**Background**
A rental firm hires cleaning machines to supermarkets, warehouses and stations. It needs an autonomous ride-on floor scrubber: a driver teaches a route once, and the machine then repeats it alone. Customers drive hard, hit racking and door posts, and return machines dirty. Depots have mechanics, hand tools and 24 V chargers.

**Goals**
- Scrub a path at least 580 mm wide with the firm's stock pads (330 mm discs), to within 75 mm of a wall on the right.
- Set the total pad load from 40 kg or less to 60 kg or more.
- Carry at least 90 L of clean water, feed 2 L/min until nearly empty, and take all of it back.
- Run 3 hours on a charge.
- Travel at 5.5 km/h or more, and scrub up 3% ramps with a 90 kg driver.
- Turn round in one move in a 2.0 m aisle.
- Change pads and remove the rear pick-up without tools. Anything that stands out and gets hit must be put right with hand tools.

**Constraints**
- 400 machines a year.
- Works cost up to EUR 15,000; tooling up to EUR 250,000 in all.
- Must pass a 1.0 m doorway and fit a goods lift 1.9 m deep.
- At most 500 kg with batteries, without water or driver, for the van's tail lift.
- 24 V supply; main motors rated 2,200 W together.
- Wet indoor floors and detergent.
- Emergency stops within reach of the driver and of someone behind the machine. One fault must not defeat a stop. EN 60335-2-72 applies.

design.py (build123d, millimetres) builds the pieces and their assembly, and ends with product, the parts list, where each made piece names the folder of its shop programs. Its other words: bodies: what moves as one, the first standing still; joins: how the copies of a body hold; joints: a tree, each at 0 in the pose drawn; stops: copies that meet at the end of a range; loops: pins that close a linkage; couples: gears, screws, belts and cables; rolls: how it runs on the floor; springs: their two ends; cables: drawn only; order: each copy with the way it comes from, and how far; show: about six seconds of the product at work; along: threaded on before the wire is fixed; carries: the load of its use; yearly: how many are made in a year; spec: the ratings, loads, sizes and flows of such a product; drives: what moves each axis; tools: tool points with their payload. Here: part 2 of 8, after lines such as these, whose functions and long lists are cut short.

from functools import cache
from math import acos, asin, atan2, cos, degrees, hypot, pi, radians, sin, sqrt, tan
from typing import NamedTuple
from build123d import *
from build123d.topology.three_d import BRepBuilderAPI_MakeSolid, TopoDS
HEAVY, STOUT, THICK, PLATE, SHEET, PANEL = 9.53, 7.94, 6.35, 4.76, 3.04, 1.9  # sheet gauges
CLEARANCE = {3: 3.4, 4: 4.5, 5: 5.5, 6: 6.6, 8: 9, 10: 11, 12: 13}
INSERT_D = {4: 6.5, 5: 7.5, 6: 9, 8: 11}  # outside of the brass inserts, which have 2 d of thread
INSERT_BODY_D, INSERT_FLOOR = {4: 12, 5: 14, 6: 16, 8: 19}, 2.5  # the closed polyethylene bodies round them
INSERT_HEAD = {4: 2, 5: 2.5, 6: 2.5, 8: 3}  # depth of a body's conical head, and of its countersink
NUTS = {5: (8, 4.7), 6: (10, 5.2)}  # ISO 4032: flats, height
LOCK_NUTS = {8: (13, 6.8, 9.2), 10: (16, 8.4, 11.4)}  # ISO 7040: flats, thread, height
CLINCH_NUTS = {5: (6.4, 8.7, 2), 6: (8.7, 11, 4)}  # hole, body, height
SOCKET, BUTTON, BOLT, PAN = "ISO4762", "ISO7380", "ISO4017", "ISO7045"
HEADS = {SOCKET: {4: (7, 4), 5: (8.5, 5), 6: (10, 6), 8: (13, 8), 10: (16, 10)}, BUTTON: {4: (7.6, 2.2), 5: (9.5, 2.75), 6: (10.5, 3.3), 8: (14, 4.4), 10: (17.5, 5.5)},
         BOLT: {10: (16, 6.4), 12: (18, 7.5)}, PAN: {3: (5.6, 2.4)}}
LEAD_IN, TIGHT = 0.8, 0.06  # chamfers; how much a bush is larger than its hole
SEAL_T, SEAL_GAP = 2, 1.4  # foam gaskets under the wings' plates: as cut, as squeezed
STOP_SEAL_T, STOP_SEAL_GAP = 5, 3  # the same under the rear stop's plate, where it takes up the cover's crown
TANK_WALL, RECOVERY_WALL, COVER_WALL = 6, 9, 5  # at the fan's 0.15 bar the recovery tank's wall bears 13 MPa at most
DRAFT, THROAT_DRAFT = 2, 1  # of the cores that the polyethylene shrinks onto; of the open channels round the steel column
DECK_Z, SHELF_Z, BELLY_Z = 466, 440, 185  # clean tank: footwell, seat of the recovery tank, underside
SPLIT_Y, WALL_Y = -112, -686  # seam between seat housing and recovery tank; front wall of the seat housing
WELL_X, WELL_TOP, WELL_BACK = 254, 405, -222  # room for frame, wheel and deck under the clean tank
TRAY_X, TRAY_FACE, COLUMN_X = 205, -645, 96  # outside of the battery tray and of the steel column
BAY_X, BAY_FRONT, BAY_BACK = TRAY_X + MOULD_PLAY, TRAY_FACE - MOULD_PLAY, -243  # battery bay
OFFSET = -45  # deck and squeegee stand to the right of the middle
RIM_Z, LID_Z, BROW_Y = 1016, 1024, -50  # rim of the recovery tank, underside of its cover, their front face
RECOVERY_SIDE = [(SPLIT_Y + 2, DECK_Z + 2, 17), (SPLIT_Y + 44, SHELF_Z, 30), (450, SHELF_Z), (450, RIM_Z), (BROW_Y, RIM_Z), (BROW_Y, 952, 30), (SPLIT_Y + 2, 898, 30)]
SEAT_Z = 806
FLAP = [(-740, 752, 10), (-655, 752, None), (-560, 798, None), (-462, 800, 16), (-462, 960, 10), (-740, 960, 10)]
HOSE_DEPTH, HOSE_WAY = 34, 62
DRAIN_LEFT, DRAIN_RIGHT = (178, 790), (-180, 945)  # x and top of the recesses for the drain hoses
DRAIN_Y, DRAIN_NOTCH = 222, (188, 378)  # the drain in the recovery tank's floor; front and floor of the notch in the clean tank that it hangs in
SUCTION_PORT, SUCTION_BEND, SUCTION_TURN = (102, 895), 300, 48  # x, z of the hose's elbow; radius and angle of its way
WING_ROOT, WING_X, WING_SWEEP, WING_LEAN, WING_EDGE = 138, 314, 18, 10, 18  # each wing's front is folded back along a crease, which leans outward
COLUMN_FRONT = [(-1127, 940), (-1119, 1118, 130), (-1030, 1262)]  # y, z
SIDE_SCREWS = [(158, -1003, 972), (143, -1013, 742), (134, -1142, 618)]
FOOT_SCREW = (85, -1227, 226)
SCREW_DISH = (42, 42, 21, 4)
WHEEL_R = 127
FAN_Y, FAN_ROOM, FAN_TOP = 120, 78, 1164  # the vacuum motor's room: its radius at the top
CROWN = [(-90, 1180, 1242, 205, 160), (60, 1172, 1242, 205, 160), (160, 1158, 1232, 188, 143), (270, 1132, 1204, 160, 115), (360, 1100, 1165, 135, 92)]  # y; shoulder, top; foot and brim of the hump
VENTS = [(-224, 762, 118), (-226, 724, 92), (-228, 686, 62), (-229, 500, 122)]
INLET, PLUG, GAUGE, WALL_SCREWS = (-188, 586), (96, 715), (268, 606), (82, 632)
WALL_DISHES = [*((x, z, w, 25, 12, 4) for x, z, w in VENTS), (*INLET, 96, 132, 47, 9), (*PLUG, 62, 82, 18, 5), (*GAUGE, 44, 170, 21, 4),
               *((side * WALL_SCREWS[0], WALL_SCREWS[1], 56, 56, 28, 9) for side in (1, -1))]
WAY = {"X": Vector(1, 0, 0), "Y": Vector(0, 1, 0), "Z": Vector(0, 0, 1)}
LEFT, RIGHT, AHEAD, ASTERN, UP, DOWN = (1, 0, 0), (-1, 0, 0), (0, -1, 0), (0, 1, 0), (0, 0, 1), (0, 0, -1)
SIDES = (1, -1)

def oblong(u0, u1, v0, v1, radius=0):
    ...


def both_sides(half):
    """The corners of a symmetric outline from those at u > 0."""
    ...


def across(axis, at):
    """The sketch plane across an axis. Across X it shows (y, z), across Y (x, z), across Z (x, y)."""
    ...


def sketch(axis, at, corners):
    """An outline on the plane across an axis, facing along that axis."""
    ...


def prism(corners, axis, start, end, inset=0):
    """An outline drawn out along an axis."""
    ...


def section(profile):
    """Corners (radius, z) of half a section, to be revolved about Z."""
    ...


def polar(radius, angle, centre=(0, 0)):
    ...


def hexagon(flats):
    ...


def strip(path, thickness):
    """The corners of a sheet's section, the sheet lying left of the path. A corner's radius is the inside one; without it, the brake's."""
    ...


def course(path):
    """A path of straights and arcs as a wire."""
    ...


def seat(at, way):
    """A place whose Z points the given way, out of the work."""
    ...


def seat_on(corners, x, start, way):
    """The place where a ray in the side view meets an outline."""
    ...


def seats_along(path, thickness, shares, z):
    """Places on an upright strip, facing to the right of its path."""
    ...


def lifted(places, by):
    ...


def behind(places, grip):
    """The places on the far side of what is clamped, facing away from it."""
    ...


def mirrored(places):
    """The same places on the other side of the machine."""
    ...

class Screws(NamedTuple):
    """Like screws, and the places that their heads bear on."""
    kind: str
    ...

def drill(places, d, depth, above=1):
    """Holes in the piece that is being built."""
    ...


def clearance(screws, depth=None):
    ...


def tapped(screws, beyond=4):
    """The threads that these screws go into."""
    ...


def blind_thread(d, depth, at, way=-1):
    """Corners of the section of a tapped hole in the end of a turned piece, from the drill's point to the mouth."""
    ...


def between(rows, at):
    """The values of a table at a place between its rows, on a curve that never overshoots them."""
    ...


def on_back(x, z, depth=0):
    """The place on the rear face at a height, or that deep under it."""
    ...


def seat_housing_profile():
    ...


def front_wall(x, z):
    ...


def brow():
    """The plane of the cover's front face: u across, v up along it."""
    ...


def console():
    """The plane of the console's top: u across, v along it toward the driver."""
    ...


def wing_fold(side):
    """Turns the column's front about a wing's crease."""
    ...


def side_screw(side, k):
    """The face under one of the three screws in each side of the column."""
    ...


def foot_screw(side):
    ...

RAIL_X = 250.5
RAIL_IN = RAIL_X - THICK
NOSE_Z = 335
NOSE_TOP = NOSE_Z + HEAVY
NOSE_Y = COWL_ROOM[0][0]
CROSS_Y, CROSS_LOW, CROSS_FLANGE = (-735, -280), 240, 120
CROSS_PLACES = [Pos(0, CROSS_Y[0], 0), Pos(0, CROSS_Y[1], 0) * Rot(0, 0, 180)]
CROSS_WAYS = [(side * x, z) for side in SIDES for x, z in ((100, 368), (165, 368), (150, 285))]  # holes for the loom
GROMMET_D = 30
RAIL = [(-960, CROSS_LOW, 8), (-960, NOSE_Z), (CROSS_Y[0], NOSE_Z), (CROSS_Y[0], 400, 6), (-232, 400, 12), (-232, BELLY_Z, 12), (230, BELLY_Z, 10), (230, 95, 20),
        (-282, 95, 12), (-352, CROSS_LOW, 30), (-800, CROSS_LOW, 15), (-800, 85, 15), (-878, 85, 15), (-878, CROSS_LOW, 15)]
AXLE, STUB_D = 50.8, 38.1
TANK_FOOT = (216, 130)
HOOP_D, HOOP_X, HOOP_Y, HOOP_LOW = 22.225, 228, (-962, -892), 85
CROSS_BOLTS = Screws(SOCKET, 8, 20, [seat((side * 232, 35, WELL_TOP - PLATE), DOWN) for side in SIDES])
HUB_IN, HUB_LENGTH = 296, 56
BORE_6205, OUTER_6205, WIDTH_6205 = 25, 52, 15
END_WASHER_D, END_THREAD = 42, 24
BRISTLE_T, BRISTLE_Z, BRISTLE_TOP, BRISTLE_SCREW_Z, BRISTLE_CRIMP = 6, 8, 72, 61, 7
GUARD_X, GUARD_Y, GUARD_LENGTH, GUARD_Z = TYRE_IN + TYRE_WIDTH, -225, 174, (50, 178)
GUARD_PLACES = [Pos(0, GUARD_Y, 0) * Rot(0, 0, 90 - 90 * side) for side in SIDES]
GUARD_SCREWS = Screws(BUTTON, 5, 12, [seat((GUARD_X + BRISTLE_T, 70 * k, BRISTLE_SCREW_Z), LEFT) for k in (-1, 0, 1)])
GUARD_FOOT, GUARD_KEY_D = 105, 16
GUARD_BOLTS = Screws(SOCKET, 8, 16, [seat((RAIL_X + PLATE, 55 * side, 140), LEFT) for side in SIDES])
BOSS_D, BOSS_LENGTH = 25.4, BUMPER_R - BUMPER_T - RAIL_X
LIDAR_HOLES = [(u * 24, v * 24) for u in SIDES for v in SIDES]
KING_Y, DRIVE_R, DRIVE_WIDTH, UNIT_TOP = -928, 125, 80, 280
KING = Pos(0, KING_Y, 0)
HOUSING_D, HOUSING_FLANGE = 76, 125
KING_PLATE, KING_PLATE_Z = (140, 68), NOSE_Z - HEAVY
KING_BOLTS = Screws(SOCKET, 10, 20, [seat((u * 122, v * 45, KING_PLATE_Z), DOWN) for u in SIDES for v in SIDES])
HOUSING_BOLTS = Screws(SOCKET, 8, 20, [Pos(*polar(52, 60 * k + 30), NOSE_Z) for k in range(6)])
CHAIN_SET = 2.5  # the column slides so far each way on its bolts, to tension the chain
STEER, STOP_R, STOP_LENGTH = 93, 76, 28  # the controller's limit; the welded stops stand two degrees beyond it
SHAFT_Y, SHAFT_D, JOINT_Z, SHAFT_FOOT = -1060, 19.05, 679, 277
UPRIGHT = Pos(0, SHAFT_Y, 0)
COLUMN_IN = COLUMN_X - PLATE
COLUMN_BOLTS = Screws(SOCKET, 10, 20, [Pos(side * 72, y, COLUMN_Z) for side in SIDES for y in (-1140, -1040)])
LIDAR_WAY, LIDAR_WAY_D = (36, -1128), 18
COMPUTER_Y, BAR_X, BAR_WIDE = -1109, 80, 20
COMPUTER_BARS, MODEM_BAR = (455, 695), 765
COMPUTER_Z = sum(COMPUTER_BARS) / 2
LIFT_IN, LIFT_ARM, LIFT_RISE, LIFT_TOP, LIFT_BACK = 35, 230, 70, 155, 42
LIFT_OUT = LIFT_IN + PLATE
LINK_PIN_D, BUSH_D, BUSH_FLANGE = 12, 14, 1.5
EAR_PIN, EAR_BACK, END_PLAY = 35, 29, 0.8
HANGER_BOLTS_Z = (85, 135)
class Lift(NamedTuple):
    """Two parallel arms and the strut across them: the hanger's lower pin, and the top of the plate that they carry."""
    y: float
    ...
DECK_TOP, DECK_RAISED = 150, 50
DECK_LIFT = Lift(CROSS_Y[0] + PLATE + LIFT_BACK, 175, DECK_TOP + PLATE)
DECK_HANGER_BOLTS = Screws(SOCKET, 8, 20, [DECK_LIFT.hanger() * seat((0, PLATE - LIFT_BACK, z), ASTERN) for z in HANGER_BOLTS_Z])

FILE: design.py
BRUSHES, PAD_D = [(-205, -560), (115, -472)], 330  # staggered, so that their tracks overlap by 10
BRUSH_PLACES = [Pos(x, y, DECK_TOP) * Rot(0, 0, turn) for (x, y), turn in zip(BRUSHES, (0, -90))]
GEAR_OFFSET, GEAR_PILOT, GEAR_HIGH, BRUSH_MOTOR_HIGH = polar(60, 40), 60, 65, 215
GEAR_BOLTS = Screws(SOCKET, 8, 25, [seat((*polar(50, 90 * k + 45), -HEAVY), DOWN) for k in range(4)])
HUB_FLATS, HUB_TOP, HUB_HIGH, HUB_BORE, KEY = 50.8, -14, 40, 20, 6  # key DIN 6885 6 x 6
CLIP_Z, CLIP_D, CLIP_GROOVE, CLIP_POST, CLIP_KEEPER = -30, 3, 46.8, -51, (32, 40)  # the wire lies 2 deep under the hub's flats
PAD_Z, PAD_T, DRIVER_T, PAD_HOLE = DECK_RAISED - DECK_TOP, 20, 22, 84
PAD_LOCK, GIMBAL = 6, (58, 70, -68, -54)  # depth of the centre lock; the rubber ring that the disc hangs on: its radii, its underside and top
NOZZLE_R = 88
NOZZLES = [Pos(*polar(NOZZLE_R, angle, at), DECK_TOP) for at, angle in zip(BRUSHES, (265, 255))]
VALVE = Pos(-5, -385, DECK_TOP)
VALVE_PORTS, VALVE_INLET, TEE_Y = 22, (24, 36), 48  # height of its ports; the thread of its inlet; where the water enters the dosing tee on it
WATER_BARB, WATER_BORE, VALVE_THREAD = 16, 12, 16  # from the strainer to the valve's seat
VALVE_SCREWS = Screws(SOCKET, 5, 12, [VALVE * Rot(0, 0, 135) * Pos(side * 28, 0, 3) for side in SIDES])
DECK_EDGE = 340  # from the middle of the deck
BLADE_T, SIDE_BLADE_OUT, SIDE_BLADE_Y, SIDE_CURL, SIDE_CURL_R = 4, 372, (-700, -420), 70, 96
SIDE_BLADE_Z, SIDE_SCREW_Z, SIDE_PLATE_IN = (DECK_RAISED, 135), 117, 288
# Each side squeegee slides on two posts. Raised, it hangs on its adjusters; on the floor it lies by its own weight, and rises as the pads squash and wear
SIDE_PLATE_Z, SIDE_FLOAT, GUIDE_D, GUIDE_HIGH, GUIDE_PLAY = DECK_TOP + 4, 16, 15.875, 22.5, 0.45
GUIDE_SLEEVE_D, GUIDE_BUSH_D, KNOB_WASHER = 25.4, 19, 2
GUIDE_TOP = SIDE_PLATE_Z + GUIDE_HIGH + BUSH_FLANGE + SIDE_FLOAT
SIDE_PLACES = [Pos(OFFSET, 0, 0), Pos(OFFSET, 0, 2 * SIDE_SCREW_Z) * Rot(0, 180, 0)]


def side_path(out, thickness):
    """The line of a side squeegee's strips, this far outside the blade: straight, then curling in at the rear."""
    x, radius = SIDE_BLADE_OUT + out, SIDE_CURL_R + out
    knee = (x, SIDE_BLADE_Y[1] + radius * tan(radians(SIDE_CURL / 2)))
    return [(x, SIDE_BLADE_Y[0]), (*knee, radius - thickness), polar(knee[1] - SIDE_BLADE_Y[1] + 22, 90 + SIDE_CURL, knee)]


SIDE_SCREWS_OWN = Screws(BUTTON, 5, 12, seats_along(side_path(PANEL, PANEL), PANEL, (0.04, 0.33, 0.62, 0.975), SIDE_SCREW_Z))
SIDE_KNOBS, SIDE_ADJUSTERS = [(327, -640), (327, -440)], [(302, -600), (302, -480)]
KNOB_STUD, ADJUSTER_D, ADJUSTER_LENGTH = 20, 5, 20


def side_spots(spots, z):
    return [Pos(OFFSET + side * x, y, z) for side in SIDES for x, y in spots]


POST_SCREWS, POST_THREAD = Screws(BUTTON, 8, 20, behind(side_spots(SIDE_KNOBS, DECK_TOP), HEAVY)), 13
ROLLER_AT, ROLLER_D, ROLLER_HIGH, ROLLER_WEB = (-395, -785), 76, 58, -345
ROLLER_LOW, ROLLER_BORE = DECK_TOP - ROLLER_HIGH - 1, 16
ROLLER_BOLT = Screws(BOLT, 10, 90, [Pos(*ROLLER_AT, DECK_TOP + HEAVY)])
# The roller's bracket is a breakaway. Its bolts, drawn to 18 N m, hold it against the drive's 1.12 kN. At 2 to 3.5 kN it turns about the front one,
# the rear one slips in its slot, and the roller goes back by 20, which takes 40 J or more
BRACKET_PIVOT, BRACKET_REACH, BREAKAWAY, BRACKET_WASHER = (-300, -746), 54, 12, 1.6
BRACKET_BOLTS = Screws(BUTTON, 8, 35, [Pos(BRACKET_PIVOT[0], BRACKET_PIVOT[1] + reach, DECK_TOP + HEAVY + BRACKET_WASHER) for reach in (0, BRACKET_REACH)])
# The drag link lies parallel to the lift's arms, beside the right rail. It takes a push on the roller straight to the frame, and spares the lift the twist
DRAG_FRONT, DRAG_BALL, DRAG_WIDE, DRAG_BLOCK = (-864, 160), 19, 18, (25.4, 62, 38.1)
DRAG_ENDS = [seat((-RAIL_X - DRAG_WIDE / 2, DRAG_FRONT[0] + reach, DRAG_FRONT[1] + rise), RIGHT) for reach, rise in ((0, 0), DECK_LIFT.tip())]
DRAG_LINK = Pos(DRAG_ENDS[0].position) * Rot(degrees(asin(DECK_LIFT.tip()[1] / LIFT_ARM)), 0, 0)
DRAG_BOLTS = [Screws(BOLT, 10, length, [end * Pos(0, 0, DRAG_WIDE / 2 + grip)]) for end, length, grip in zip(DRAG_ENDS, (40, 60), (0, DRAG_BLOCK[0]))]
DRAG_FOOT = Pos(-RAIL_X - DRAG_WIDE - DRAG_BLOCK[0] / 2, DRAG_ENDS[1].position.Y, DECK_TOP)
BLOCK_BOLTS = Screws(BOLT, 10, 25, [seat((0, side * 19, -HEAVY), DOWN) for side in SIDES])
# The shroud slopes over the deck where it stands out under the tank, and is screwed on the drag block: its two ends; x of its inner edge, its knee and its hem; how far it falls
SHROUD_Y, SHROUD_X, SHROUD_FALL = (-735, -470), (-269, -303, -330), 27
SHROUD_SCREWS = Screws(BUTTON, 10, 16, [DRAG_FOOT * Pos(0, bolt.position.Y, DRAG_BLOCK[2] + SHEET) for bolt in BLOCK_BOLTS.places])
GEAR_D = 132

# ---------------------------------------------------------------- sizes: rear squeegee
BEAM_TOP, SQUEEGEE_RAISED, BEAM_SCREW_Z = 115, 45, 90
SQUEEGEE_STOWED, LAY_OVER = 10, 6  # how much higher it lifts; how far the blades lay over until the castors carry it
BEAM_LOW = BEAM_TOP - HEAVY
BEAM = Pos(OFFSET, 0, 0)
FRONT_ARC, REAR_ARC = (540, 390, 410), (490, 438, 418)  # inner faces of the blades: radius, y of the crown, half width
STRIP_END, REAR_CLAMP_END, BEAM_ENDS = 388, 412, (412, 422)  # all stay inside the end rollers
SWING_BLOCK, SWING_Z, SWING, POST_D, POST_JOURNAL = 50.8, (245, 335), (-10, 10), 38.1, 25  # swung to the left, it lies inside the deck's roller
AXLE_TOP = WHEEL_R + AXLE / 2
ROLL, ROLL_SHOULDER, ROLL_BLOCK = 3, 6, 40  # the carrier rolls on a stub behind the ears, until it meets their lower edge
CARRIER_Z = BEAM_TOP + HEADS[BUTTON][6][1]
CARRIER_TOP = CARRIER_Z + THICK
ROLL_Z = CARRIER_TOP + SWING_BLOCK / 2
SQUEEGEE_LIFT = Lift(SWING_BLOCK / 2 + LIFT_BACK, 180, ROLL_Z - (SWING_BLOCK / 2 - LIFT_OUT * sin(radians(ROLL))) / cos(radians(ROLL)))
ROLL_AXIS = seat((OFFSET, SQUEEGEE_LIFT.ears().position.Y + EAR_BACK, ROLL_Z), ASTERN)
ROLL_FRONT = ROLL_SHOULDER + BUSH_FLANGE
ROLL_END = ROLL_FRONT + ROLL_BLOCK + BUSH_FLANGE + 0.3
CASTORS, CASTOR_D, CASTOR_TRAIL, CASTOR_STEM = [(side * 115, 318) for side in SIDES], 50, 16, (61, 88)  # screwed in or out, they set the lay-over
CASTOR_PLACES = [BEAM * Pos(x, y, SQUEEGEE_RAISED + LAY_OVER) for x, y in CASTORS]
CASTOR_AXLE = seat((0, CASTOR_TRAIL, CASTOR_D / 2), LEFT)
SWING_BOLTS = Screws(SOCKET, 8, 16, [SQUEEGEE_LIFT.hanger() * seat((0, PLATE - LIFT_BACK, z), ASTERN) for z in HANGER_BOLTS_Z])
PORT_Y, PORT_D, PORT_HIGH = 414, 38.1, 50
BEAM_KNOBS, RINSE_KNOBS = [(side * 130, 398) for side in SIDES], [(side * 265, 341) for side in SIDES]  # the inner knobs hold the squeegee; the outer ones shut holes to rinse it by
# The knobs draw the beam up against two domed heads behind them and two screws ahead of them. These screws set the blades' pitch, 1.1 degrees a turn and 2 each way, and nuts lock them
FULCRUM_SCREWS = Screws(BUTTON, 6, 8, [seat((side * 112, 424, CARRIER_Z), DOWN) for side in SIDES])
PITCH_SCREWS = Screws(SOCKET, 6, 20, [Pos(x, y - 26, BEAM_TOP + 20) for x, y in BEAM_KNOBS])
END_ROLLERS, END_ROLLER_D, SLEEVE_D, SLEEVE_HIGH = [(side * 394, 230) for side in SIDES], 72, 12.7, 29
END_ROLLER_BOLTS = Screws(SOCKET, 8, 40, [BEAM * Pos(x, y, BEAM_TOP + SLEEVE_HIGH + 1.6) for x, y in END_ROLLERS])


def on_arc(arc, out, angle, z=0):
    radius, crown, _ = arc
    return Vector(*polar(radius + out, 90 + angle, (0, crown - radius)), z)


def blade_screws(arc, sense):
    """Through clamp strip and blade, into the beam."""
    half, out = degrees(asin(STRIP_END / arc[0])) - 2, sense * (BLADE_T + PANEL)
    angles = [half * (2 * k / 5 - 1) for k in range(6)]
    return Screws(BUTTON, 5, 12, [seat(on_arc(arc, out, a, BEAM_SCREW_Z), (on_arc(arc, 1, a) - on_arc(arc, 0, a)) * sense) for a in angles])


FRONT_BLADE_SCREWS, REAR_BLADE_SCREWS = blade_screws(FRONT_ARC, -1), blade_screws(REAR_ARC, 1)

# ---------------------------------------------------------------- sizes: batteries and electrics
BATTERY = (381, 178, 371)  # BCI group 921
TRAY_TOP, TRAY_Y, TRAY_FRONT, TRAY_BACK = 545, (-626, -284), (112, 660), (-268, 450)
TRAY_FLOOR = WELL_TOP + SHEET
BATTERY_PLACES = [Pos(0, -546, TRAY_FLOOR), Pos(0, -367, TRAY_FLOOR) * Rot(0, 0, 180)]
POLE, POLE_D, POLE_HIGH = (150, 10), 18, 24
TERMINAL, TERMINAL_Z, TERMINAL_BARREL = (-28, 42, 30), (3, 21), 13  # a post clamp: its two ends and its width; its foot and top; the crimp barrel for 25 mm2
BATTERY_LID = TRAY_FLOOR + BATTERY[2] - POLE_HIGH
# the plus pole with its fuse, then the three that have clamps under boots; all leads leave toward the middle
POLE_PLACES = [BATTERY_PLACES[k] * Pos(side * POLE[0], POLE[1], BATTERY[2] - POLE_HIGH) * Rot(0, 0, turn) for k, side, turn in ((0, -1, 0), (0, 1, 180), (1, -1, 0), (1, 1, 180))]
# The batteries stand between rubber buffers, and a bar clamps them down on one more.
BUFFER, SIDE_BUFFER, BUFFER_SQUEEZE = (200, 36, 8), (300, 36, 12), 1.5
CLAMP_Y, CLAMP_Z, CLAMP_TOP = sum(place.position.Y for place in BATTERY_PLACES) / 2, BATTERY_LID + BUFFER[2] - BUFFER_SQUEEZE, 798
BUFFER_PLACES = [*(seat((0, TRAY_FACE + SHEET, z), ASTERN) for z in (WALL_SCREWS[1], 440)), seat((0, TRAY_BACK[0] - SHEET, TRAY_BACK[1] - BUFFER[1] / 2), AHEAD), seat((0, CLAMP_Y, CLAMP_Z), DOWN)]


def in_bay(thickness, spots):
    """Places on the inside of a steel flange, at (y, z) in both walls of the battery bay."""
    return [seat((side * (TRAY_X - thickness), y, z), (-side, 0, 0)) for side in SIDES for y, z in spots]


SIDE_BUFFER_PLACES = in_bay(SHEET, [(CLAMP_Y, 480)])
TRAY_BOLTS = Screws(BUTTON, 8, 20, in_bay(SHEET, [(-590, 436), (-360, 436)]))
CLAMP_BOLTS = Screws(BUTTON, 8, 20, in_bay(PLATE, [(CLAMP_Y, CLAMP_TOP - 14)]))
HOUSING_SCREWS = Screws(BUTTON, 6, 16, in_bay(SHEET, [(-320, 520)]))
RACK_Y, RACK_Z, RACK_FLANGE = BAY_BACK, (502, 799), 32
RACK_SCREWS = Screws(BUTTON, 6, 16, in_bay(SHEET, [(RACK_Y - 23, z) for z in (570, 766)]))
# Shims fill the play between steel and moulding under these screws.
LARGE_SHIMS, SMALL_SHIMS = lifted(TRAY_BOLTS.places, -SHEET) + lifted(CLAMP_BOLTS.places, -PLATE), lifted(HOUSING_SCREWS.places + RACK_SCREWS.places, -SHEET)
RACK_WAYS, RACK_WAY_D = [seat((x, RACK_Y, 784), ASTERN) for x in (100, 140)], 22  # for the batteries' minus and plus leads
ROOF_Z, ROOF_APRON, ROOF_LIP = 804, (-136, 690), (-190, 70, 779)  # the rack's cover: its top; y and foot of its apron; ends and foot of its lip
ROOF_SCREWS = Screws(BUTTON, 5, 8, [seat((x, RACK_Y - SHEET - PANEL, ROOF_LIP[2] + 10), AHEAD) for x in (-170, -60, 50)])
LANE = ROOF_APRON[0] - 10  # y of the wiring between the boxes
# on the electrics panel: x, z of the middle; width, height, depth
MODULES = {"Charger": (-92, 566, 190, 104, 70), "Traction controller": (102, 566, 160, 104, 52), "Machine controller": (-98, 706, 178, 140, 50),
           "Safety relay": (21, 670, 52, 88, 60), "Steering driver": (86, 668, 72, 84, 36), "Contactor": (157, 672, 66, 72, 58),
           "Main fuse": (134, 752, 104, 36, 38), "Breakers": (36, 748, 70, 56, 44)}


def module_place(name):
    x, z, *_ = MODULES[name]
    return seat((x, RACK_Y, z), ASTERN)


def module_feet(name):
    _, _, width, height, _ = MODULES[name]
    return Screws(SOCKET, 5, 10, [Pos(u * (width / 2 - 7), v, 4) for u in SIDES for v in ((height / 2 - 10, 10 - height / 2) if height > 100 else (0,))])


MODULE_SCREWS = Screws(SOCKET, 5, 10, [place for name in MODULES for place in module_feet(name).on([module_place(name)]).places])
EARTH = seat((12, RACK_Y, 560), ASTERN)
EARTH_SCREW = Screws(BUTTON, 5, 8, [EARTH * Pos(0, 0, 1)])
RACK_NUTS = behind([*lifted(MODULE_SCREWS.places, -4), EARTH, *lifted(ROOF_SCREWS.places, -PANEL)], SHEET)
PUMP = seat((-OFFSET, CROSS_Y[1], DECK_LIFT.z + sum(HANGER_BOLTS_Z) / 2), ASTERN)
PUMP_BOLTS = Screws(SOCKET, 8, 20, [PUMP * Pos(0, side * 25, 5) for side in SIDES])
COMPUTER = seat((0, COMPUTER_Y, COMPUTER_Z), AHEAD)
HORN, HORN_D, HORN_HIGH = seat((RAIL_IN, -805, 290), RIGHT), 72, 34  # inside the left rail, open to the floor
HORN_SCREWS = Screws(SOCKET, 5, 10, [Pos(side * 44, 0, 3) for side in SIDES])
COMPUTER_SCREWS = Screws(SOCKET, 5, 10, [seat((side * BAR_X, COMPUTER_Y - 5, z), AHEAD) for z in (*COMPUTER_BARS, MODEM_BAR) for side in SIDES])
TRUNKS = [(52, z) for z in (670, 620, 535, 485)]  # the computer's sockets: screen, upper sensors, lower sensors, power

# ---------------------------------------------------------------- sizes: what is fitted to the mouldings
BAY_WAY, BAY_WAY_D = seat((BAY_X, -150, 496), RIGHT), 24  # for the detergent's hose
FLOOR_Y, FLOOR_X, FLOOR_HEM = (-965, -688), (314, 341), 412
FLOOR_SCREWS = Screws(BUTTON, 6, 12, [Pos(side * x, y, DECK_Z + SHEET) for side in SIDES for x, y in ((244, -952), (270, -952), (270, -712))])
TREADS, TREAD = (-782, -882), (560, 52, 1.5)
SHIN_SCREWS = Screws(BUTTON, 6, 40, [Location(front_wall(side * WALL_SCREWS[0], WALL_SCREWS[1])) * Pos(0, 0, BUSH_FLANGE - WALL_DISHES[-1][-1]) for side in SIDES])
FLANK_SCREWS = [Screws(BUTTON, 8, length, [Location(side_screw(side, k)) * Pos(0, 0, BUSH_FLANGE - SCREW_DISH[-1]) for side in SIDES]) for k, length in enumerate((75, 60, 50))]
COWL_FOOT_SCREWS = Screws(BUTTON, 8, 50, [Location(foot_screw(side)) * Pos(0, 0, BUSH_FLANGE - SCREW_DISH[-1]) for side in SIDES])
# flanged spacers carry these screws through both walls of a moulding, to the steel behind it: the screws, and the length
SPACERS = {"Shin spacer": (SHIN_SCREWS, TRAY_FACE - WALL_Y - WALL_DISHES[-1][-1]), "Cowl foot spacer": (COWL_FOOT_SCREWS, NOSE_Y - FOOT_SCREW[1] - SCREW_DISH[-1]),
           **{f"{name} spacer": (screws, x - SCREW_DISH[-1] - COLUMN_X) for name, screws, (x, _, _) in zip(("Upper cowl", "Column", "Lower cowl"), FLANK_SCREWS, SIDE_SCREWS)}}
SPACER_D, SPACER_FLANGE, WELD_NUT = 11, 17, 6.5
TRAY_NUTS = behind(SHIN_SCREWS.places, BUSH_FLANGE + SPACERS["Shin spacer"][1] + SHEET)
INLET_PLACE, PLUG_PLACE, GAUGE_PLACE = (Location(front_wall(x, z)) * Pos(0, 0, -depth) for x, z, *_, depth in WALL_DISHES[len(VENTS):len(VENTS) + 3])
INLET_SCREWS, PLUG_SCREWS, GAUGE_SCREWS = ([Pos(0, side * reach, 3) for side in SIDES] for reach in (36, 25, 66))
WALL_FITTING_SCREWS = Screws(BUTTON, 4, 10, [frame * place for frame, places in ((INLET_PLACE, INLET_SCREWS), (PLUG_PLACE, PLUG_SCREWS), (GAUGE_PLACE, GAUGE_SCREWS)) for place in places])
INLET_BODY, PLUG_BODY, INLET_DEEP, PLUG_DEEP = 32, 24, 36, 18  # the inlet's body includes the boot over its terminals
# Both skins of the wall are open behind inlet and socket, and their leads run in the battery bay
PLUG_WAY, PLUG_WAY_D = seat((PLUG[0], BAY_FRONT, PLUG[1]), ASTERN), 44
BOTTLE, BOTTLE_AT, BOTTLE_PLAY = (52, 96, 351), (272, -598), 2  # it stands on the clean tank, in openings in the top and the floor of the seat housing
DOSING_WAY = seat_on(FLAP, BOTTLE_AT[0], (BOTTLE_AT[1] + 62, 830), (0, -1))
MAGNET_D, FLAP_GAP = 10, 1.5
FLAP_MAGNET = seat_on(FLAP, 275, (-666, 830), (0, -1))
MAGNET_PLACES = [FLAP_MAGNET, *behind([FLAP_MAGNET], -FLAP_GAP)]
CUP = seat_on(seat_housing_profile(), 282, (-272, 1000), (0, -1))
CUP_SCREWS = Screws(BUTTON, 5, 12, [CUP * Pos(x, 0, 3) for x in (-24, 2)])
SEAT_LEAF = 3
SEAT_PLATE_Z, SEAT_PLATE_Y, SEAT_HALF = SEAT_Z + SEAT_LEAF, (-644, -160), 231
SEAT_BOLTS = Screws(SOCKET, 8, 16, [seat((side * 140, y, SEAT_PLATE_Z), DOWN) for side in SIDES for y in (-530, -270)])
SEAT_FEET = [Pos(side * 220, y, SEAT_PLATE_Z) for side in SIDES for y in (-430, -190)]
BACK_PANEL_Y, BACK_PANEL_TOP, BACK_PANEL_FOOT = -143, 1012, 52  # the upright plate behind the seat
BACK_PANEL_SCREWS = Screws(BUTTON, 6, 8, [Pos(170 * k, BACK_PANEL_Y - 35, SEAT_PLATE_Z + PLATE + PANEL) for k in (-1, 0, 1)])
# seat: x; y of the cushion's front, top of the back, swell of the bolsters, how far its underside draws in
SEAT_ROWS = [(0, -600, 1247, 0, 0), (90, -600, 1247, 2, 0), (150, -596, 1242, 14, 0), (190, -585, 1224, 27, 1), (214, -564, 1190, 26, 5), (226, -538, 1148, 14, 13), (230, -510, 1108, -2, 26)]
SEAT_PIPING, PIPING_STATIONS = 880, sorted({side * x for x in (0, 50, 100, 140, 170, 192, 207, 217, 224, 228) for side in SIDES})  # the welt round the cushion's front


class Hinge(NamedTuple):
    """A bought hinge with an end stop: its axis (y, z), and for each leaf its screws, which give the face that it lies on."""
    axis: tuple
    width: float
    leaf: float
    fixed: Screws
    moving: Screws
    opens: float
    copies: tuple
    sunk: float = 0  # the stop lug passes through the fixed leaf, and lands this far under its face
    lug: float = 13

    def places(self):
        return [Pos(x, 0, 0) for x in self.copies]


HINGE_R = 6
TANK_HINGE = Hinge((on_back(0, SHELF_Z, -HINGE_R - 1).position.Y, SHELF_Z), 44, 5, Screws(BUTTON, 8, 20, [on_back(0, 411, -5)]),
                   Screws(BUTTON, 8, 20, [on_back(0, 497, -5) * Pos(0, v, 0) for v in (-20, 20)]), -35, (108, -116), 5, 18)
COVER_HINGE = Hinge((BROW_Y - HINGE_R - 1, LID_Z), 60, 3, Screws(BUTTON, 6, 12, [seat((side * 20, BROW_Y - 3, 992), AHEAD) for side in SIDES]),
                    Screws(BUTTON, 6, 12, [Location(brow()) * Pos(side * 20, 28, 3) for side in SIDES]), 70, (95, -95), 3, 26)
SEAT_HINGE = Hinge((-653, SEAT_Z + HINGE_R + 0.5), 300, SEAT_LEAF, Screws(BUTTON, 6, 12, [Pos(x, -667, SEAT_PLATE_Z) for x in (-120, -70, 70, 120)]),
                   Screws(BUTTON, 5, 8, [seat((x, -626, SEAT_Z), DOWN) for x in (-105, -35, 35, 105)]), 76, (0,))  # open, the seat leans past its hinge
FLAP_SEAM = seat_on(seat_housing_profile(), 0, (FLAP[4][0] - FLAP_GAP / 2, 1000), (0, -1))
FLAP_HINGE = Hinge(tuple((FLAP_SEAM * Pos(0, 0, HINGE_R + 0.5)).position)[1:], 40, 3, *(Screws(BUTTON, 5, 12, [FLAP_SEAM * Pos(side * 11, v, 3) for side in SIDES]) for v in (20, -20)), -95, (273,))
FLAP_SCREWS = [leaf.on(FLAP_HINGE.places()) for leaf in (FLAP_HINGE.fixed, FLAP_HINGE.moving)]
# P-clips: two on the front of the recovery tank, one under the nose plate
LOOM_CLIPS, LOOM_LOOP, LOOM_TAB = [*(seat((0, SPLIT_Y + 2, z), AHEAD) for z in (560, 870)), seat((-152, -992, NOSE_Z), DOWN) * Rot(0, 0, 180)], Vector(18, 0, 11.5), 3
LOOM_SCREWS = Screws(BUTTON, 5, 10, lifted(LOOM_CLIPS, LOOM_TAB))
STAY_X, EYE_T, EYE_LENGTH = 120, 3, 30  # the stay cord of the recovery tank
STAY_EYES = [Pos(STAY_X, -190, DECK_Z), seat((STAY_X, SPLIT_Y + 2, 700), AHEAD) * Rot(0, 0, 180)]
STAY_SCREWS = [Screws(BUTTON, 8, 16, [eye * Pos(0, 0, EYE_T)]) for eye in STAY_EYES]
FILLER_HOLE, FILLER_THREAD, FILLER_HIGH = 50, 66, 48
LOBE_Z, LOBE_BACK, LOBE_CORNER, LOBE_EDGE = 349, CROSS_Y[0] - 8, 20, 14  # the clean tank's lobes over the nose plate: floor, rear face, radii
LOOM_LANE, KING_ROOM = (78, 130), HOUSING_D / 2 + 8  # what they leave free for the loom and round the king housing
OUTLET, CLEAN_DRAIN = seat((150, -165, BELLY_Z), DOWN), seat((DRAIN_LEFT[0], 178, BELLY_Z), DOWN)
# spin-welded bosses: the two level switches, the upper one in the slope behind the seat, and the clean tank's breather
TANK_BOSSES, TANK_BOSS_HIGH, TANK_BOSS_WALL = [Pos(-150, WELL_BACK, WELL_TOP) * Rot(DRAFT, 0, 0) * seat((0, 0, -180), AHEAD),
                                               seat_on(RECOVERY_SIDE, -120, (-200, 925), (1, 0)), Pos(-55, -190, DECK_Z)], 8, 4
*LEVEL_SWITCHES, BREATHER, STRAINER = lifted([*TANK_BOSSES, OUTLET], TANK_BOSS_HIGH)
SWITCH_THREAD, STRAINER_THREAD, FITTING_REACH, SWITCH_REACH, BREATHER_BORE = 16, 20, 15, 38, 10
MOUTH = (-185, 185, 8, 268, 40)  # opening in the recovery tank
HOSE_D, HOSE_BORE, HOSE_HOLE, CLIP_BASE = 44, 36, 42, 5.5
HOSE_LIFT = HOSE_DEPTH - HOSE_D / 2 - CLIP_BASE  # how far the hoses' middle lies under the rear face
CUFF_TOP, HOSE_END_Z, STUB_TOP, HOSE_BEND, DRAIN_BEND = 500, 462, 300, 28, 40
CUFF_COLLARS = [(116, 10), (186, 22)]  # on the drain hoses: how far under the top of their recess, and how long
# Elbows welded into the tanks: suction, dirty drain, clean drain. Both drains leave their tank's floor downward, and turn to the rear.
# Along the branch: where the hose begins, where its clamp sits, where the barb ends.
SPIGOT_PLACES = [on_back(*SUCTION_PORT, HOSE_DEPTH) * Rot(0, 0, SUCTION_TURN), seat((DRAIN_RIGHT[0], DRAIN_Y, SHELF_Z), DOWN) * Rot(0, 0, 180), CLEAN_DRAIN * Rot(0, 0, 180)]
SPIGOT_HIGH, SPIGOT_BORE, BARB_D, (HOSE_START, HOSE_GRIP, BARB_END) = CLIP_BASE + HOSE_D / 2, 31, 38, (26, 42, 62)
# The levels in the recovery tank: the switch stops the machine at z 903, the float shuts the fan's neck at 930, and the standpipe would only spill at 964
STANDPIPE, STANDPIPE_RISE = on_back(*SUCTION_PORT, HOSE_DEPTH + RECOVERY_WALL + 4 - HOSE_START) * seat((0, 0, 0), DOWN), 92
FLOAT_D, FLOAT_NECK, FLOAT_CAGE = 60, 55, 160
CLIP_PLACES = [on_back(x, z, HOSE_DEPTH) for x, z in ((DRAIN_LEFT[0], 700), (DRAIN_LEFT[0], 540), (DRAIN_RIGHT[0], 850), (OFFSET, 560))]
CLIP_SCREWS = Screws(BUTTON, 4, 8, [place * Pos(0, 0, 1.5) for place in CLIP_PLACES])
BASKET = Pos(MOUTH[1], 128, RIM_Z) * Rot(0, 0, -90)
BASKET_PEGS, PEG_D = [Pos(side * 35, 8, 0) for side in SIDES], 6
FAN = Pos(0, FAN_Y, LID_Z)
FAN_D, FAN_HIGH, FAN_EYE, GASKET, GASKET_T = 146, 132, 48, (-211, 211, -18, 295, 60), 7  # the foam is squeezed to 5
FAN_SEAL = (136, 120, 3, 2)  # foam ring: outside, inside, as cut, as squeezed in the motor's groove
FAN_PLATE_SCREWS = Screws(BUTTON, 5, 12, [seat((side * 150, y, LID_Z - SHEET), DOWN) for side in SIDES for y in (30, 245)])
FAN_SCREWS = Screws(SOCKET, 5, 12, [FAN * seat((*polar(54, 120 * k + 90), -SHEET - 3), DOWN) for k in range(3)])
# The motor's cooling air never meets the wet air. It enters the cover's hollow by two low grilles behind the seat, passes the foam collar into the top of the motor,
# and leaves the room above the foam baffle by two ducts, whose louvres throw it upward. No place on its way is narrower than 2200 mm2
FAN_SHOULDER, FAN_MOTOR_D, FAN_INTAKE_D, FOAM_T = 76, 92, 56, 12
INTAKES, INTAKE_LENGTH = [Location(brow()) * Pos(side * 122, 70, 0) * Rot(0, 0, 180) for side in SIDES], 14
DUCTS, DUCT_D, DUCT_LENGTH = [Location(brow()) * Pos(side * 26, 119, 0) for side in SIDES], 44, 102
COVER_WAY, COVER_WAY_D = Location(brow()) * Pos(0, 40, 0), 24


def on_crown(x, y):
    """The place on the tank cover's hump, or on the shoulder beside it."""
    def height(x, y):
        shoulder, top, foot, brim = between(CROWN, y)
        return top if abs(x) < brim else shoulder - 14 * (abs(x) - foot) / (400 - foot)

    return seat((x, y, height(x, y) + 0.1), (height(x - 1, y) - height(x + 1, y), height(x, y - 1) - height(x, y + 1), 2))


BEACON, BEACON_D, HEIGHT = Pos(0, 18, CROWN[0][2]), 86, 1383
BEACON_SCREWS = Screws(BUTTON, 4, 10, [BEACON * Pos(*polar(36, 120 * k + 90), 4) for k in range(3)])
STOP_SEAT, STOP_PLATE, RING_WAY = on_crown(0, 177), (84, 50), 34  # the rear stop is locked in a plate of its own
REAR_STOP = STOP_SEAT * Pos(0, 0, STOP_SEAL_GAP + PANEL)
STOP_PLATE_SCREWS = Screws(BUTTON, 4, 12, [Pos(side * 32, 0, 0) for side in SIDES])
START = on_back(0, 1085)
START_BUTTON = START * Pos(0, -12, PANEL)
START_SCREWS = Screws(BUTTON, 4, 8, [START * Pos(side * u, v, PANEL) for side in SIDES for u, v in ((40, -36), (31, 36))])
REELS = [Location(brow()) * Pos(side * 203, 86, 0) * Rot(0, 0, 90 - 90 * side) for side in SIDES]
REEL = (66, 120, 84)
REEL_SCREWS = Screws(BUTTON, 6, 16, [Pos(-REEL[0] / 2 - 9, v, 5) for v in (-28, 28)])
LAMP_D, GROMMET_GRIP = 18, 0.4

# ---------------------------------------------------------------- sizes: console and sensors
CONSOLE_TOP = Location(console())
WING_TOP = CONSOLE_TOP * Pos(0, 0, SEAL_GAP)  # the control panel and the screen's bezel lie on gaskets
SLANT = (Vector(0, *COLUMN_FRONT[2][:2]) - Vector(0, *COLUMN_FRONT[1][:2])).normalized()
BREAST = (Vector(0, *COLUMN_FRONT[1][:2]) - Vector(0, *COLUMN_FRONT[0][:2])).normalized()


def on_front(x, z, way):
    """The place on the column's upright or slanted front at a height."""
    knee = Vector(x, *COLUMN_FRONT[1][:2])
    return seat(knee + way * ((z - knee.Z) / way.Z), WAY["X"].cross(way))


FRONT_LAMP = wing_fold(1) * on_front(266, 1158, SLANT)
LAMPS = [FRONT_LAMP, *mirrored([FRONT_LAMP]), on_crown(196, 209), on_crown(-196, 209)]
PANEL_HALF, PANEL_FOOT, PANEL_END = 108, 1005, 92
PANEL_BARS = [on_front(0, 1015, BREAST), CONSOLE_TOP * Pos(0, 72, 0)]
BAR_PLACES = [seat((0, COMPUTER_Y, z), AHEAD) for z in (*COMPUTER_BARS, MODEM_BAR)] + PANEL_BARS
PANEL_SCREWS = Screws(BUTTON, 5, 8, [Pos(side * BAR_X, 0, PANEL) for side in SIDES]).on(PANEL_BARS)
LOUVRE = on_front(0, 1068, BREAST) * Pos(0, 0, PANEL)
WINDOW, WINDOW_TAPER = (24, 74, 42), 0.1  # the panel's two windows: inner and outer edge, half height; how they widen upward
SLATS, SLAT_PITCH, SLAT_WIDE, SLAT_Z, SLAT_PLAY = 6, 14.5, 9, (-7, 1.5), 1  # they stand in the windows: their back and their face
LOUVRE_T, POD = 2.5, (29, 42, 13)  # the frame round the camera: half width, half height, how far it stands out
DEPTH_CAMERA = (44, 72, 14)
LOUVRE_SCREWS = Screws(SOCKET, 4, 10, [LOUVRE * seat((0, v, -PANEL), DOWN) for v in (-17, 17)])
WINDOW_TOP, FRONT_CAMERA = (seat_on([*COLUMN_FRONT, (-600, 1262), (-600, 940)], 0, (-1300, z), (1, 0)) for z in (LOUVRE.position.Z + WINDOW[2], 1128))

CAMERA_D, CAMERA_SAG = 22, 0.8
UPPER_LIDAR = on_front(0, 1176, SLANT)
HOOD_T, HOOD_HIGH = 2.5, 46
HOOD_SCREWS = Screws(SOCKET, 4, 10, [UPPER_LIDAR * Pos(u, v, PANEL + (HOOD_T if v < 0 else 0)) for u, v in LIDAR_HOLES])
COVER_PLATE = (126, PANEL_END + 1, 240)
COVER_PLATE_SCREWS = Screws(BUTTON, 5, 10, [CONSOLE_TOP * Pos(side * 120, v, PANEL) for side in SIDES for v in (108, 226)])
WING_PLATE = [(130, 26, 8), (299, 60, 12), (299, 240, 22), (270, 260, 20), (130, 260, 8)]
WING_OPENING = [(149, 47, 8), (277, 69, 8), (277, 240, 8), (149, 240, 8)]
WING_SCREWS = Screws(BUTTON, 4, 10, [WING_TOP * Pos(side * u, v, PANEL) for side in SIDES for u, v in ((138, 37), (290, 69), (289, 234), (138, 250))] + [WING_TOP * Pos(138, 170, PANEL)])
SCREEN, SCREEN_AT = (108, 160, 18), (214, 154)
KEY_AT, STOP_AT, ROCKER_AT, PANEL_HOLE = (-170, 76), (-252, 94), (-164, 206), 22.3  # IEC 60947-5-1 holes
KEYPAD_AT, KEYPAD, BOARD, STANDOFF = (-230, 178), (100, 122, 0.8), (88, 108, 1.6), 8
LEVEL_LAMPS, LAMP_WINDOW = [(u, v) for v in (-40, -22, -4) for u in (-13.5, -4.5, 4.5, 13.5)], 3.2
BOARD_PLUGS = {"loom": (-32, -4), "rocker": (32, 20)}  # on its underside
BOARD_HOLES = [(u * 39, v * 49) for u in SIDES for v in SIDES]
KEYPAD_PLACE = WING_TOP * Pos(*KEYPAD_AT, PANEL)
BOARD_PLACE = KEYPAD_PLACE * Pos(0, 0, -STANDOFF - BOARD[2])
CAP_T, CAP_PLAY = 2.5, 0.05
CAP_IN, CAP_TIP, CAP_BACK, CAP_TOP = 232, -1042, 42, 7  # wing cap: its inner edge, its front tip, and how far it stays from the wing's front and top
SIDE_CAMERA, SIDE_DEPTH_CAMERA, DEPTH_D = seat((WING_X, -905, 1128), LEFT), seat((298.4, -915, 1080), (0.75, 0, -0.67)), 34
CAP_SCREWS = Screws(BUTTON, 4, 10, [seat((WING_X + CAP_T, y, z), LEFT) for y, z in ((-978, 1157), (-868, 1120))])  # the rear one is the stud for the safety strap
WING_WAYS = [seat((side * COLUMN_IN, -985, 1085), (-side, 0, 0)) for side in SIDES]
BOARD_SCREWS = Screws(PAN, 3, 6, [BOARD_PLACE * seat((u, v, 0), DOWN) for u, v in BOARD_HOLES])


# ---------------------------------------------------------------- standard parts
def make_screw(screws):
    d, length = screws.d, screws.length
    wide, high = HEADS[screws.kind][d]
    head = {SOCKET: [(wide / 2, 0), (wide / 2, 0.9 * high), (0.45 * wide, high)], BOLT: [(d / 2, high)],
            BUTTON: [(wide / 2, 0), (wide / 2, 0.3 * high), (0.37 * wide, 0.78 * high), (0.22 * wide, high)]}.get(
        screws.kind, [(wide / 2, 0), (wide / 2, 0.55 * high), (0.33 * wide, high)])
    with BuildPart() as screw:
        revolve(section([(0, -length), (d / 2 - 0.5, -length), (d / 2, 0.5 - length), (d / 2, 0), *head, (0, high)]), Axis.Z)
        if screws.kind == BOLT:
            extrude(sketch("Z", 0, hexagon(wide)), high)
        elif screws.kind in (SOCKET, BUTTON):
            extrude(sketch("Z", 0.45 * high, hexagon(d * (0.75 if screws.kind == SOCKET else 0.6))), high, mode=Mode.SUBTRACT)
        else:
            with PolarLocations(0, 2, angular_range=180), Locations((0, 0, high)):
                Box(d, 0.22 * d, high, mode=Mode.SUBTRACT)
    return screw.part


def make_ring(outer, inner, low, high):
    """Washers, sleeves, stand-offs and the rings of bearings."""
    with BuildPart() as ring:
        revolve(section(oblong(inner / 2, outer / 2, low, high)), Axis.Z)
    return ring.part


def make_dowel(d, low, high, tip=0.6):
    """Cross pins, set screws and shafts."""
    with BuildPart() as dowel:
        revolve(section([(0, low), (d / 2 - tip, low), (d / 2, low + tip), (d / 2, high - tip), (d / 2 - tip, high), (0, high)]), Axis.Z)
    return dowel.part


def make_set_screw():
    with BuildPart() as screw:
        add(make_dowel(5, -6, 0))
        extrude(sketch("Z", -2, hexagon(2.5)), 2, mode=Mode.SUBTRACT)
    return screw.part


def make_lock_nut(d):
    flats, threaded, high = LOCK_NUTS[d]
    with BuildPart() as nut:
        extrude(sketch("Z", 0, hexagon(flats)), threaded)
        revolve(section([(0, threaded), (0.47 * flats, threaded), (0.4 * flats, high), (0, high)]), Axis.Z)
        Hole(d / 2)
    return nut.part


def make_nut(d):
    with BuildPart() as nut:
        extrude(sketch("Z", 0, hexagon(NUTS[d][0])), NUTS[d][1])
        Hole(d / 2)
    return nut.part


def make_weld_nut():
    with BuildPart() as nut:
        extrude(Rot(0, 0, 30) * sketch("Z", 0, hexagon(14)), WELD_NUT)
        Hole(4)
    return nut.part


def make_clinch_nut(d):
    hole, body, high = CLINCH_NUTS[d]
    with BuildPart() as nut:
        revolve(section([(d / 2, -0.9), (hole / 2, -0.9), (hole / 2, 0), (body / 2, 0), (body / 2, high), (d / 2, high)]), Axis.Z)
    return nut.part


def insert_outside(d):
    """Corners of the section of an insert's outside, from its closed end to its mouth. Its body is moulded into its knurled groove."""
    r, end = INSERT_D[d] / 2, -2 * d - 2
    return [(0, end), (r - 0.5, end), (r, end + 0.5), (r, -d - 3.5), (r - 0.75, -d - 3.5), (r - 0.75, 0.5 - d), (r, 0.5 - d), (r, 0)]


def make_insert(d):
    with BuildPart() as insert:
        revolve(section([*insert_outside(d), (d / 2, 0), (d / 2, -2 * d), (0, -2 * d)]), Axis.Z)
    return insert.part


def insert_length(d):
    return 2 * d + 2 + INSERT_FLOOR


def make_insert_body(d):
    """Spun by the insert's thread and pressed on, its conical head melts 1 mm down into the countersink, and the melt fills the bore round its shank.
    It is drawn as welded. Its face falls away from the brass, on which the work bears."""
    r, head, end = INSERT_BODY_D[d] / 2, INSERT_HEAD[d], -insert_length(d)
    with BuildPart() as body:
        revolve(section([*insert_outside(d), (r + head - 0.3, -0.3), (r, -head), (r, end + 3), (r - 1, end), (0, end)]), Axis.Z)
    return body.part


def barbed(d, grip, barb=0.5):
    """Corners of the section of a shank that snaps through a wall, from its tip to the wall's face."""
    return [(0, -grip - 3), (d / 2 - barb, -grip - 3), (d / 2 + barb, -grip - 0.2), (d / 2, -grip - 0.2), (d / 2, 0)]


def make_magnet_catch():
    with BuildPart() as catch:
        revolve(section([*barbed(MAGNET_D, COVER_WALL), (MAGNET_D / 2 + 2, 0), (MAGNET_D / 2 + 2, FLAP_GAP / 2), (0, FLAP_GAP / 2)]), Axis.Z)
    return catch.part


def make_grommet(hole, grip):
    bore, groove = hole / 2 - 1.5, hole / 2
    with BuildPart() as grommet:
        revolve(section([(bore, 2, -0.7), (groove + 2.5, 2, -0.7), (groove + 2.5, 0), (groove, 0), (groove, -grip), (groove + 1, -grip), (groove - 0.5, -grip - 2), (bore, -grip - 2)]), Axis.Z)
    return grommet.part


def make_e_clip():
    with BuildPart() as clip:
        add(make_ring(20, 10, 0, 1.2))
        extrude(sketch("Z", 0, oblong(0, 12, -4.2, 4.2)), 1.2, mode=Mode.SUBTRACT)
    return clip.part


def make_foot():
    with BuildPart() as foot:
        revolve(section([(0, -SEAT_LEAF), (8.4, -SEAT_LEAF), (10, 0), (0, 0)]), Axis.Z)
    return foot.part


def make_bush(bore, outer, flange, length, play=0.08):
    """A flanged plain bush, its flange on z = 0."""
    inner = (bore + play) / 2
    with BuildPart() as bush:
        revolve(section([(inner, -length), (outer / 2, -length), (outer / 2, 0), (flange / 2, 0), (flange / 2, BUSH_FLANGE), (inner, BUSH_FLANGE)]), Axis.Z)
    return bush.part


# ---------------------------------------------------------------- frame
def make_side_rail():
    """Both rails have the holes for the drag link and the horn."""
    with BuildPart() as rail:
        extrude(sketch("X", 0, RAIL), THICK)
        drill([seat((THICK, 0, WHEEL_R), LEFT)], STUB_D + 0.4, THICK)
        drill([seat((THICK, *DRAG_FRONT), LEFT)], CLEARANCE[DRAG_BOLTS[0].d], THICK)
        tapped(HORN_SCREWS.on([Pos(-RAIL_IN, 0, 0) * HORN]))
        tapped(GUARD_BOLTS.on([Pos(-RAIL_IN, 0, 0) * GUARD_PLACES[0]]))
    return rail.part


def make_nose_plate():
    plan = both_sides([(RAIL_X, CROSS_Y[0]), (RAIL_X, RAIL[0][0], 10), (238, -982, 20), (122, -1048, 10), (COLUMN_X, -1048, 6), (COLUMN_X, NOSE_Y + PLATE + 10, 4), (86, NOSE_Y + PLATE)])
    with BuildPart() as plate:
        extrude(sketch("Z", NOSE_Z, plan), HEAVY)
        drill([KING * Pos(0, 0, NOSE_TOP)], HOUSING_D + 0.4, HEAVY)
        drill(lifted(HOUSING_BOLTS.on([KING]).places, HEAVY), HEADS[SOCKET][HOUSING_BOLTS.d][0] + 2, HEAVY)
        tapped(KING_BOLTS.on([KING]))
        drill([UPRIGHT * Pos(0, 0, NOSE_TOP)], SHAFT_D + 2 * CHAIN_SET + 3, HEAVY)
        drill([Pos(*LIDAR_WAY, NOSE_TOP)], LIDAR_WAY_D + 2 * CHAIN_SET + 3, HEAVY)
        tapped(COLUMN_BOLTS)
        drill(LOOM_CLIPS[2:], LOOM_SCREWS.d, HEAVY)
    return plate.part


def make_cowl_plate():
    with BuildPart() as plate:
        extrude(sketch("Y", NOSE_Y, both_sides([(93, 212, 5), (93, 245, 5), (84, 260, 10), (84, NOSE_TOP)])), PLATE)
        clearance(COWL_FOOT_SCREWS)
    return plate.part


def make_cross_member():
    with BuildPart() as member:
        extrude(sketch("X", -RAIL_IN, strip([(CROSS_FLANGE, WELL_TOP), (0, WELL_TOP), (0, CROSS_LOW)], PLATE)), 2 * RAIL_IN)
        drill([seat((x, 0, z), AHEAD) for x, z in CROSS_WAYS], GROMMET_D, PLATE)
        clearance(DECK_HANGER_BOLTS.on([CROSS_PLACES[0].inverse()]))
        clearance(CROSS_BOLTS)
    return member.part


def make_hanger_pad():
    """Backs the front cross member where the deck hangs."""
    with BuildPart() as pad:
        extrude(sketch("Y", CROSS_Y[0] - HEAVY, oblong(OFFSET - 50, OFFSET + 50, CROSS_LOW, NOSE_Z)), HEAVY)
        tapped(DECK_HANGER_BOLTS)
    return pad.part


def make_king_plate():
    width, length = KING_PLATE
    with BuildPart() as plate:
        extrude(sketch("Z", KING_PLATE_Z, oblong(-width, width, -length, length, 18)), HEAVY)
        drill([Pos(0, 0, NOSE_Z)], HOUSING_D + 0.4, HEAVY)
        clearance(HOUSING_BOLTS)
        clearance(KING_BOLTS)
    return plate.part


def make_steering_stop():
    """Hangs under the king plate, in the way of the screw head on the large sprocket."""
    with BuildPart() as stop:
        extrude(sketch("Y", -HEAVY / 2, [(0, UNIT_TOP + THICK + 2, 2), (STOP_LENGTH, UNIT_TOP + THICK + 2, 12), (STOP_LENGTH, KING_PLATE_Z), (0, KING_PLATE_Z)]), HEAVY)
    return stop.part


def make_axle():
    with BuildPart() as axle:
        with BuildSketch(across("X", -RAIL_IN)):
            RectangleRounded(AXLE, AXLE, 6)
            RectangleRounded(AXLE - 2 * PLATE, AXLE - 2 * PLATE, 6 - PLATE, mode=Mode.SUBTRACT)
        extrude(amount=2 * RAIL_IN)
    return axle.part


def make_stub_axle():
    journal, end, tail = BORE_6205 / 2 - 0.01, HUB_LENGTH - 0.5, RAIL_IN - 30 - HUB_IN
    with BuildPart() as stub:
        revolve(section([(0, tail), (STUB_D / 2 - 1, tail), (STUB_D / 2, tail + 1), (STUB_D / 2, -3), (STUB_D / 2 - 3, 0), (journal, 0), (journal, end - LEAD_IN),
                         (journal - LEAD_IN, end), *blind_thread(12, END_THREAD, end)[::-1]]), Axis.Z)
    return stub.part


def make_tank_foot():
    with BuildPart() as foot:
        extrude(sketch("Z", 0, [(-22, -25, 6), (RAIL_IN - TANK_FOOT[0], -25), (RAIL_IN - TANK_FOOT[0], 25), (-22, 25, 6)]), PLATE)
        Hole(CLEARANCE[8] / 2)
    return foot.part


def make_bumper_boss():
    with BuildPart() as boss:
        revolve(section([(0, -BOSS_LENGTH), (BOSS_D / 2, -BOSS_LENGTH), (BOSS_D / 2, -LEAD_IN), (BOSS_D / 2 - LEAD_IN, 0), *blind_thread(10, END_THREAD, 0)[::-1]]), Axis.Z)
    return boss.part


def make_hoop():
    """Keeps feet away from the steered wheel."""
    (front, rear), bend = HOOP_Y, (HOOP_Y[1] - HOOP_Y[0]) / 2
    with BuildPart() as hoop:
        with BuildSketch(Plane.XY.offset(NOSE_Z)), Locations((0, front)):
            Circle(HOOP_D / 2)
            Circle(HOOP_D / 2 - 3, mode=Mode.SUBTRACT)
        sweep(path=Plane.YZ * course([(front, NOSE_Z), (front, HOOP_LOW, bend), (rear, HOOP_LOW, bend), (rear, NOSE_Z)]))
    return hoop.part


def make_swing_post():
    shoulder, end, journal = SWING_Z[0] - BUSH_FLANGE - AXLE_TOP, SWING_Z[1] + BUSH_FLANGE + 0.3 - AXLE_TOP, POST_JOURNAL / 2 - 0.02
    with BuildPart() as post:
        revolve(section([(0, 0), (POST_D / 2, 0), (POST_D / 2, shoulder - LEAD_IN), (POST_D / 2 - LEAD_IN, shoulder), (journal, shoulder), (journal, end - LEAD_IN),
                         (journal - LEAD_IN, end), *blind_thread(12, END_THREAD, end)[::-1]]), Axis.Z)
    return post.part


def make_swing_stop():
    """A finger beside the squeegee's hanger, whose flange comes to lie on it at the end of the swing."""
    root, tip = -10, SQUEEGEE_LIFT.y + 10
    with BuildPart() as stop:
        extrude(sketch("Z", 0, [(LIFT_OUT, root, 3), (LIFT_OUT + 40, root, 3), (LIFT_OUT + 40, 34, 10), (LIFT_OUT + 14, tip, 5), (LIFT_OUT, tip, 3)]), HEAVY)
    return stop.part


def make_wheel_guard():
    """A flat plate ahead of the tyre. Its top is folded in to the rail, and down along it as a flange."""
    low, top = GUARD_Z
    with BuildPart() as guard:
        extrude(sketch("Y", -GUARD_LENGTH / 2, strip([(GUARD_X, low), (GUARD_X, top), (RAIL_X, top), (RAIL_X, GUARD_FOOT)], PLATE)), GUARD_LENGTH)
        tapped(GUARD_SCREWS)
        clearance(GUARD_BOLTS)
        drill(lifted(GUARD_BOLTS.places, GUARD_X - RAIL_X - PLATE), GUARD_KEY_D, PLATE)
    return guard.part


def make_guard_gusset():
    """Braces a wheel guard's face on its flange."""
    inner, outer, top = RAIL_X + PLATE, GUARD_X - PLATE, GUARD_Z[1] - PLATE
    with BuildPart() as gusset:
        extrude(sketch("Y", -PLATE / 2, [(inner, top, -10), (inner, top - 66), (outer - 16, BRISTLE_TOP + 10, 20), (outer, BRISTLE_TOP + 10), (outer, top, -10)]), PLATE)
    return gusset.part


def other_side(part):
    with BuildPart() as twin:
        add(part)
        mirror(about=Plane.YZ, mode=Mode.REPLACE)
    return twin.part


def make_bristles(path, screws):
    """Strip brush: the holder with its screw holes, its crimped edge, and the bristles under it."""
    with BuildPart() as brush:
        extrude(sketch("Z", GUARD_Z[0], strip(path, BRISTLE_T)), BRISTLE_TOP - GUARD_Z[0])
        add(prism(strip(path, BRISTLE_T), "Z", GUARD_Z[0] - BRISTLE_CRIMP, GUARD_Z[0], -2))
        add(prism(strip(path, BRISTLE_T), "Z", BRISTLE_Z, GUARD_Z[0], 1))
        clearance(screws)
    return brush.part
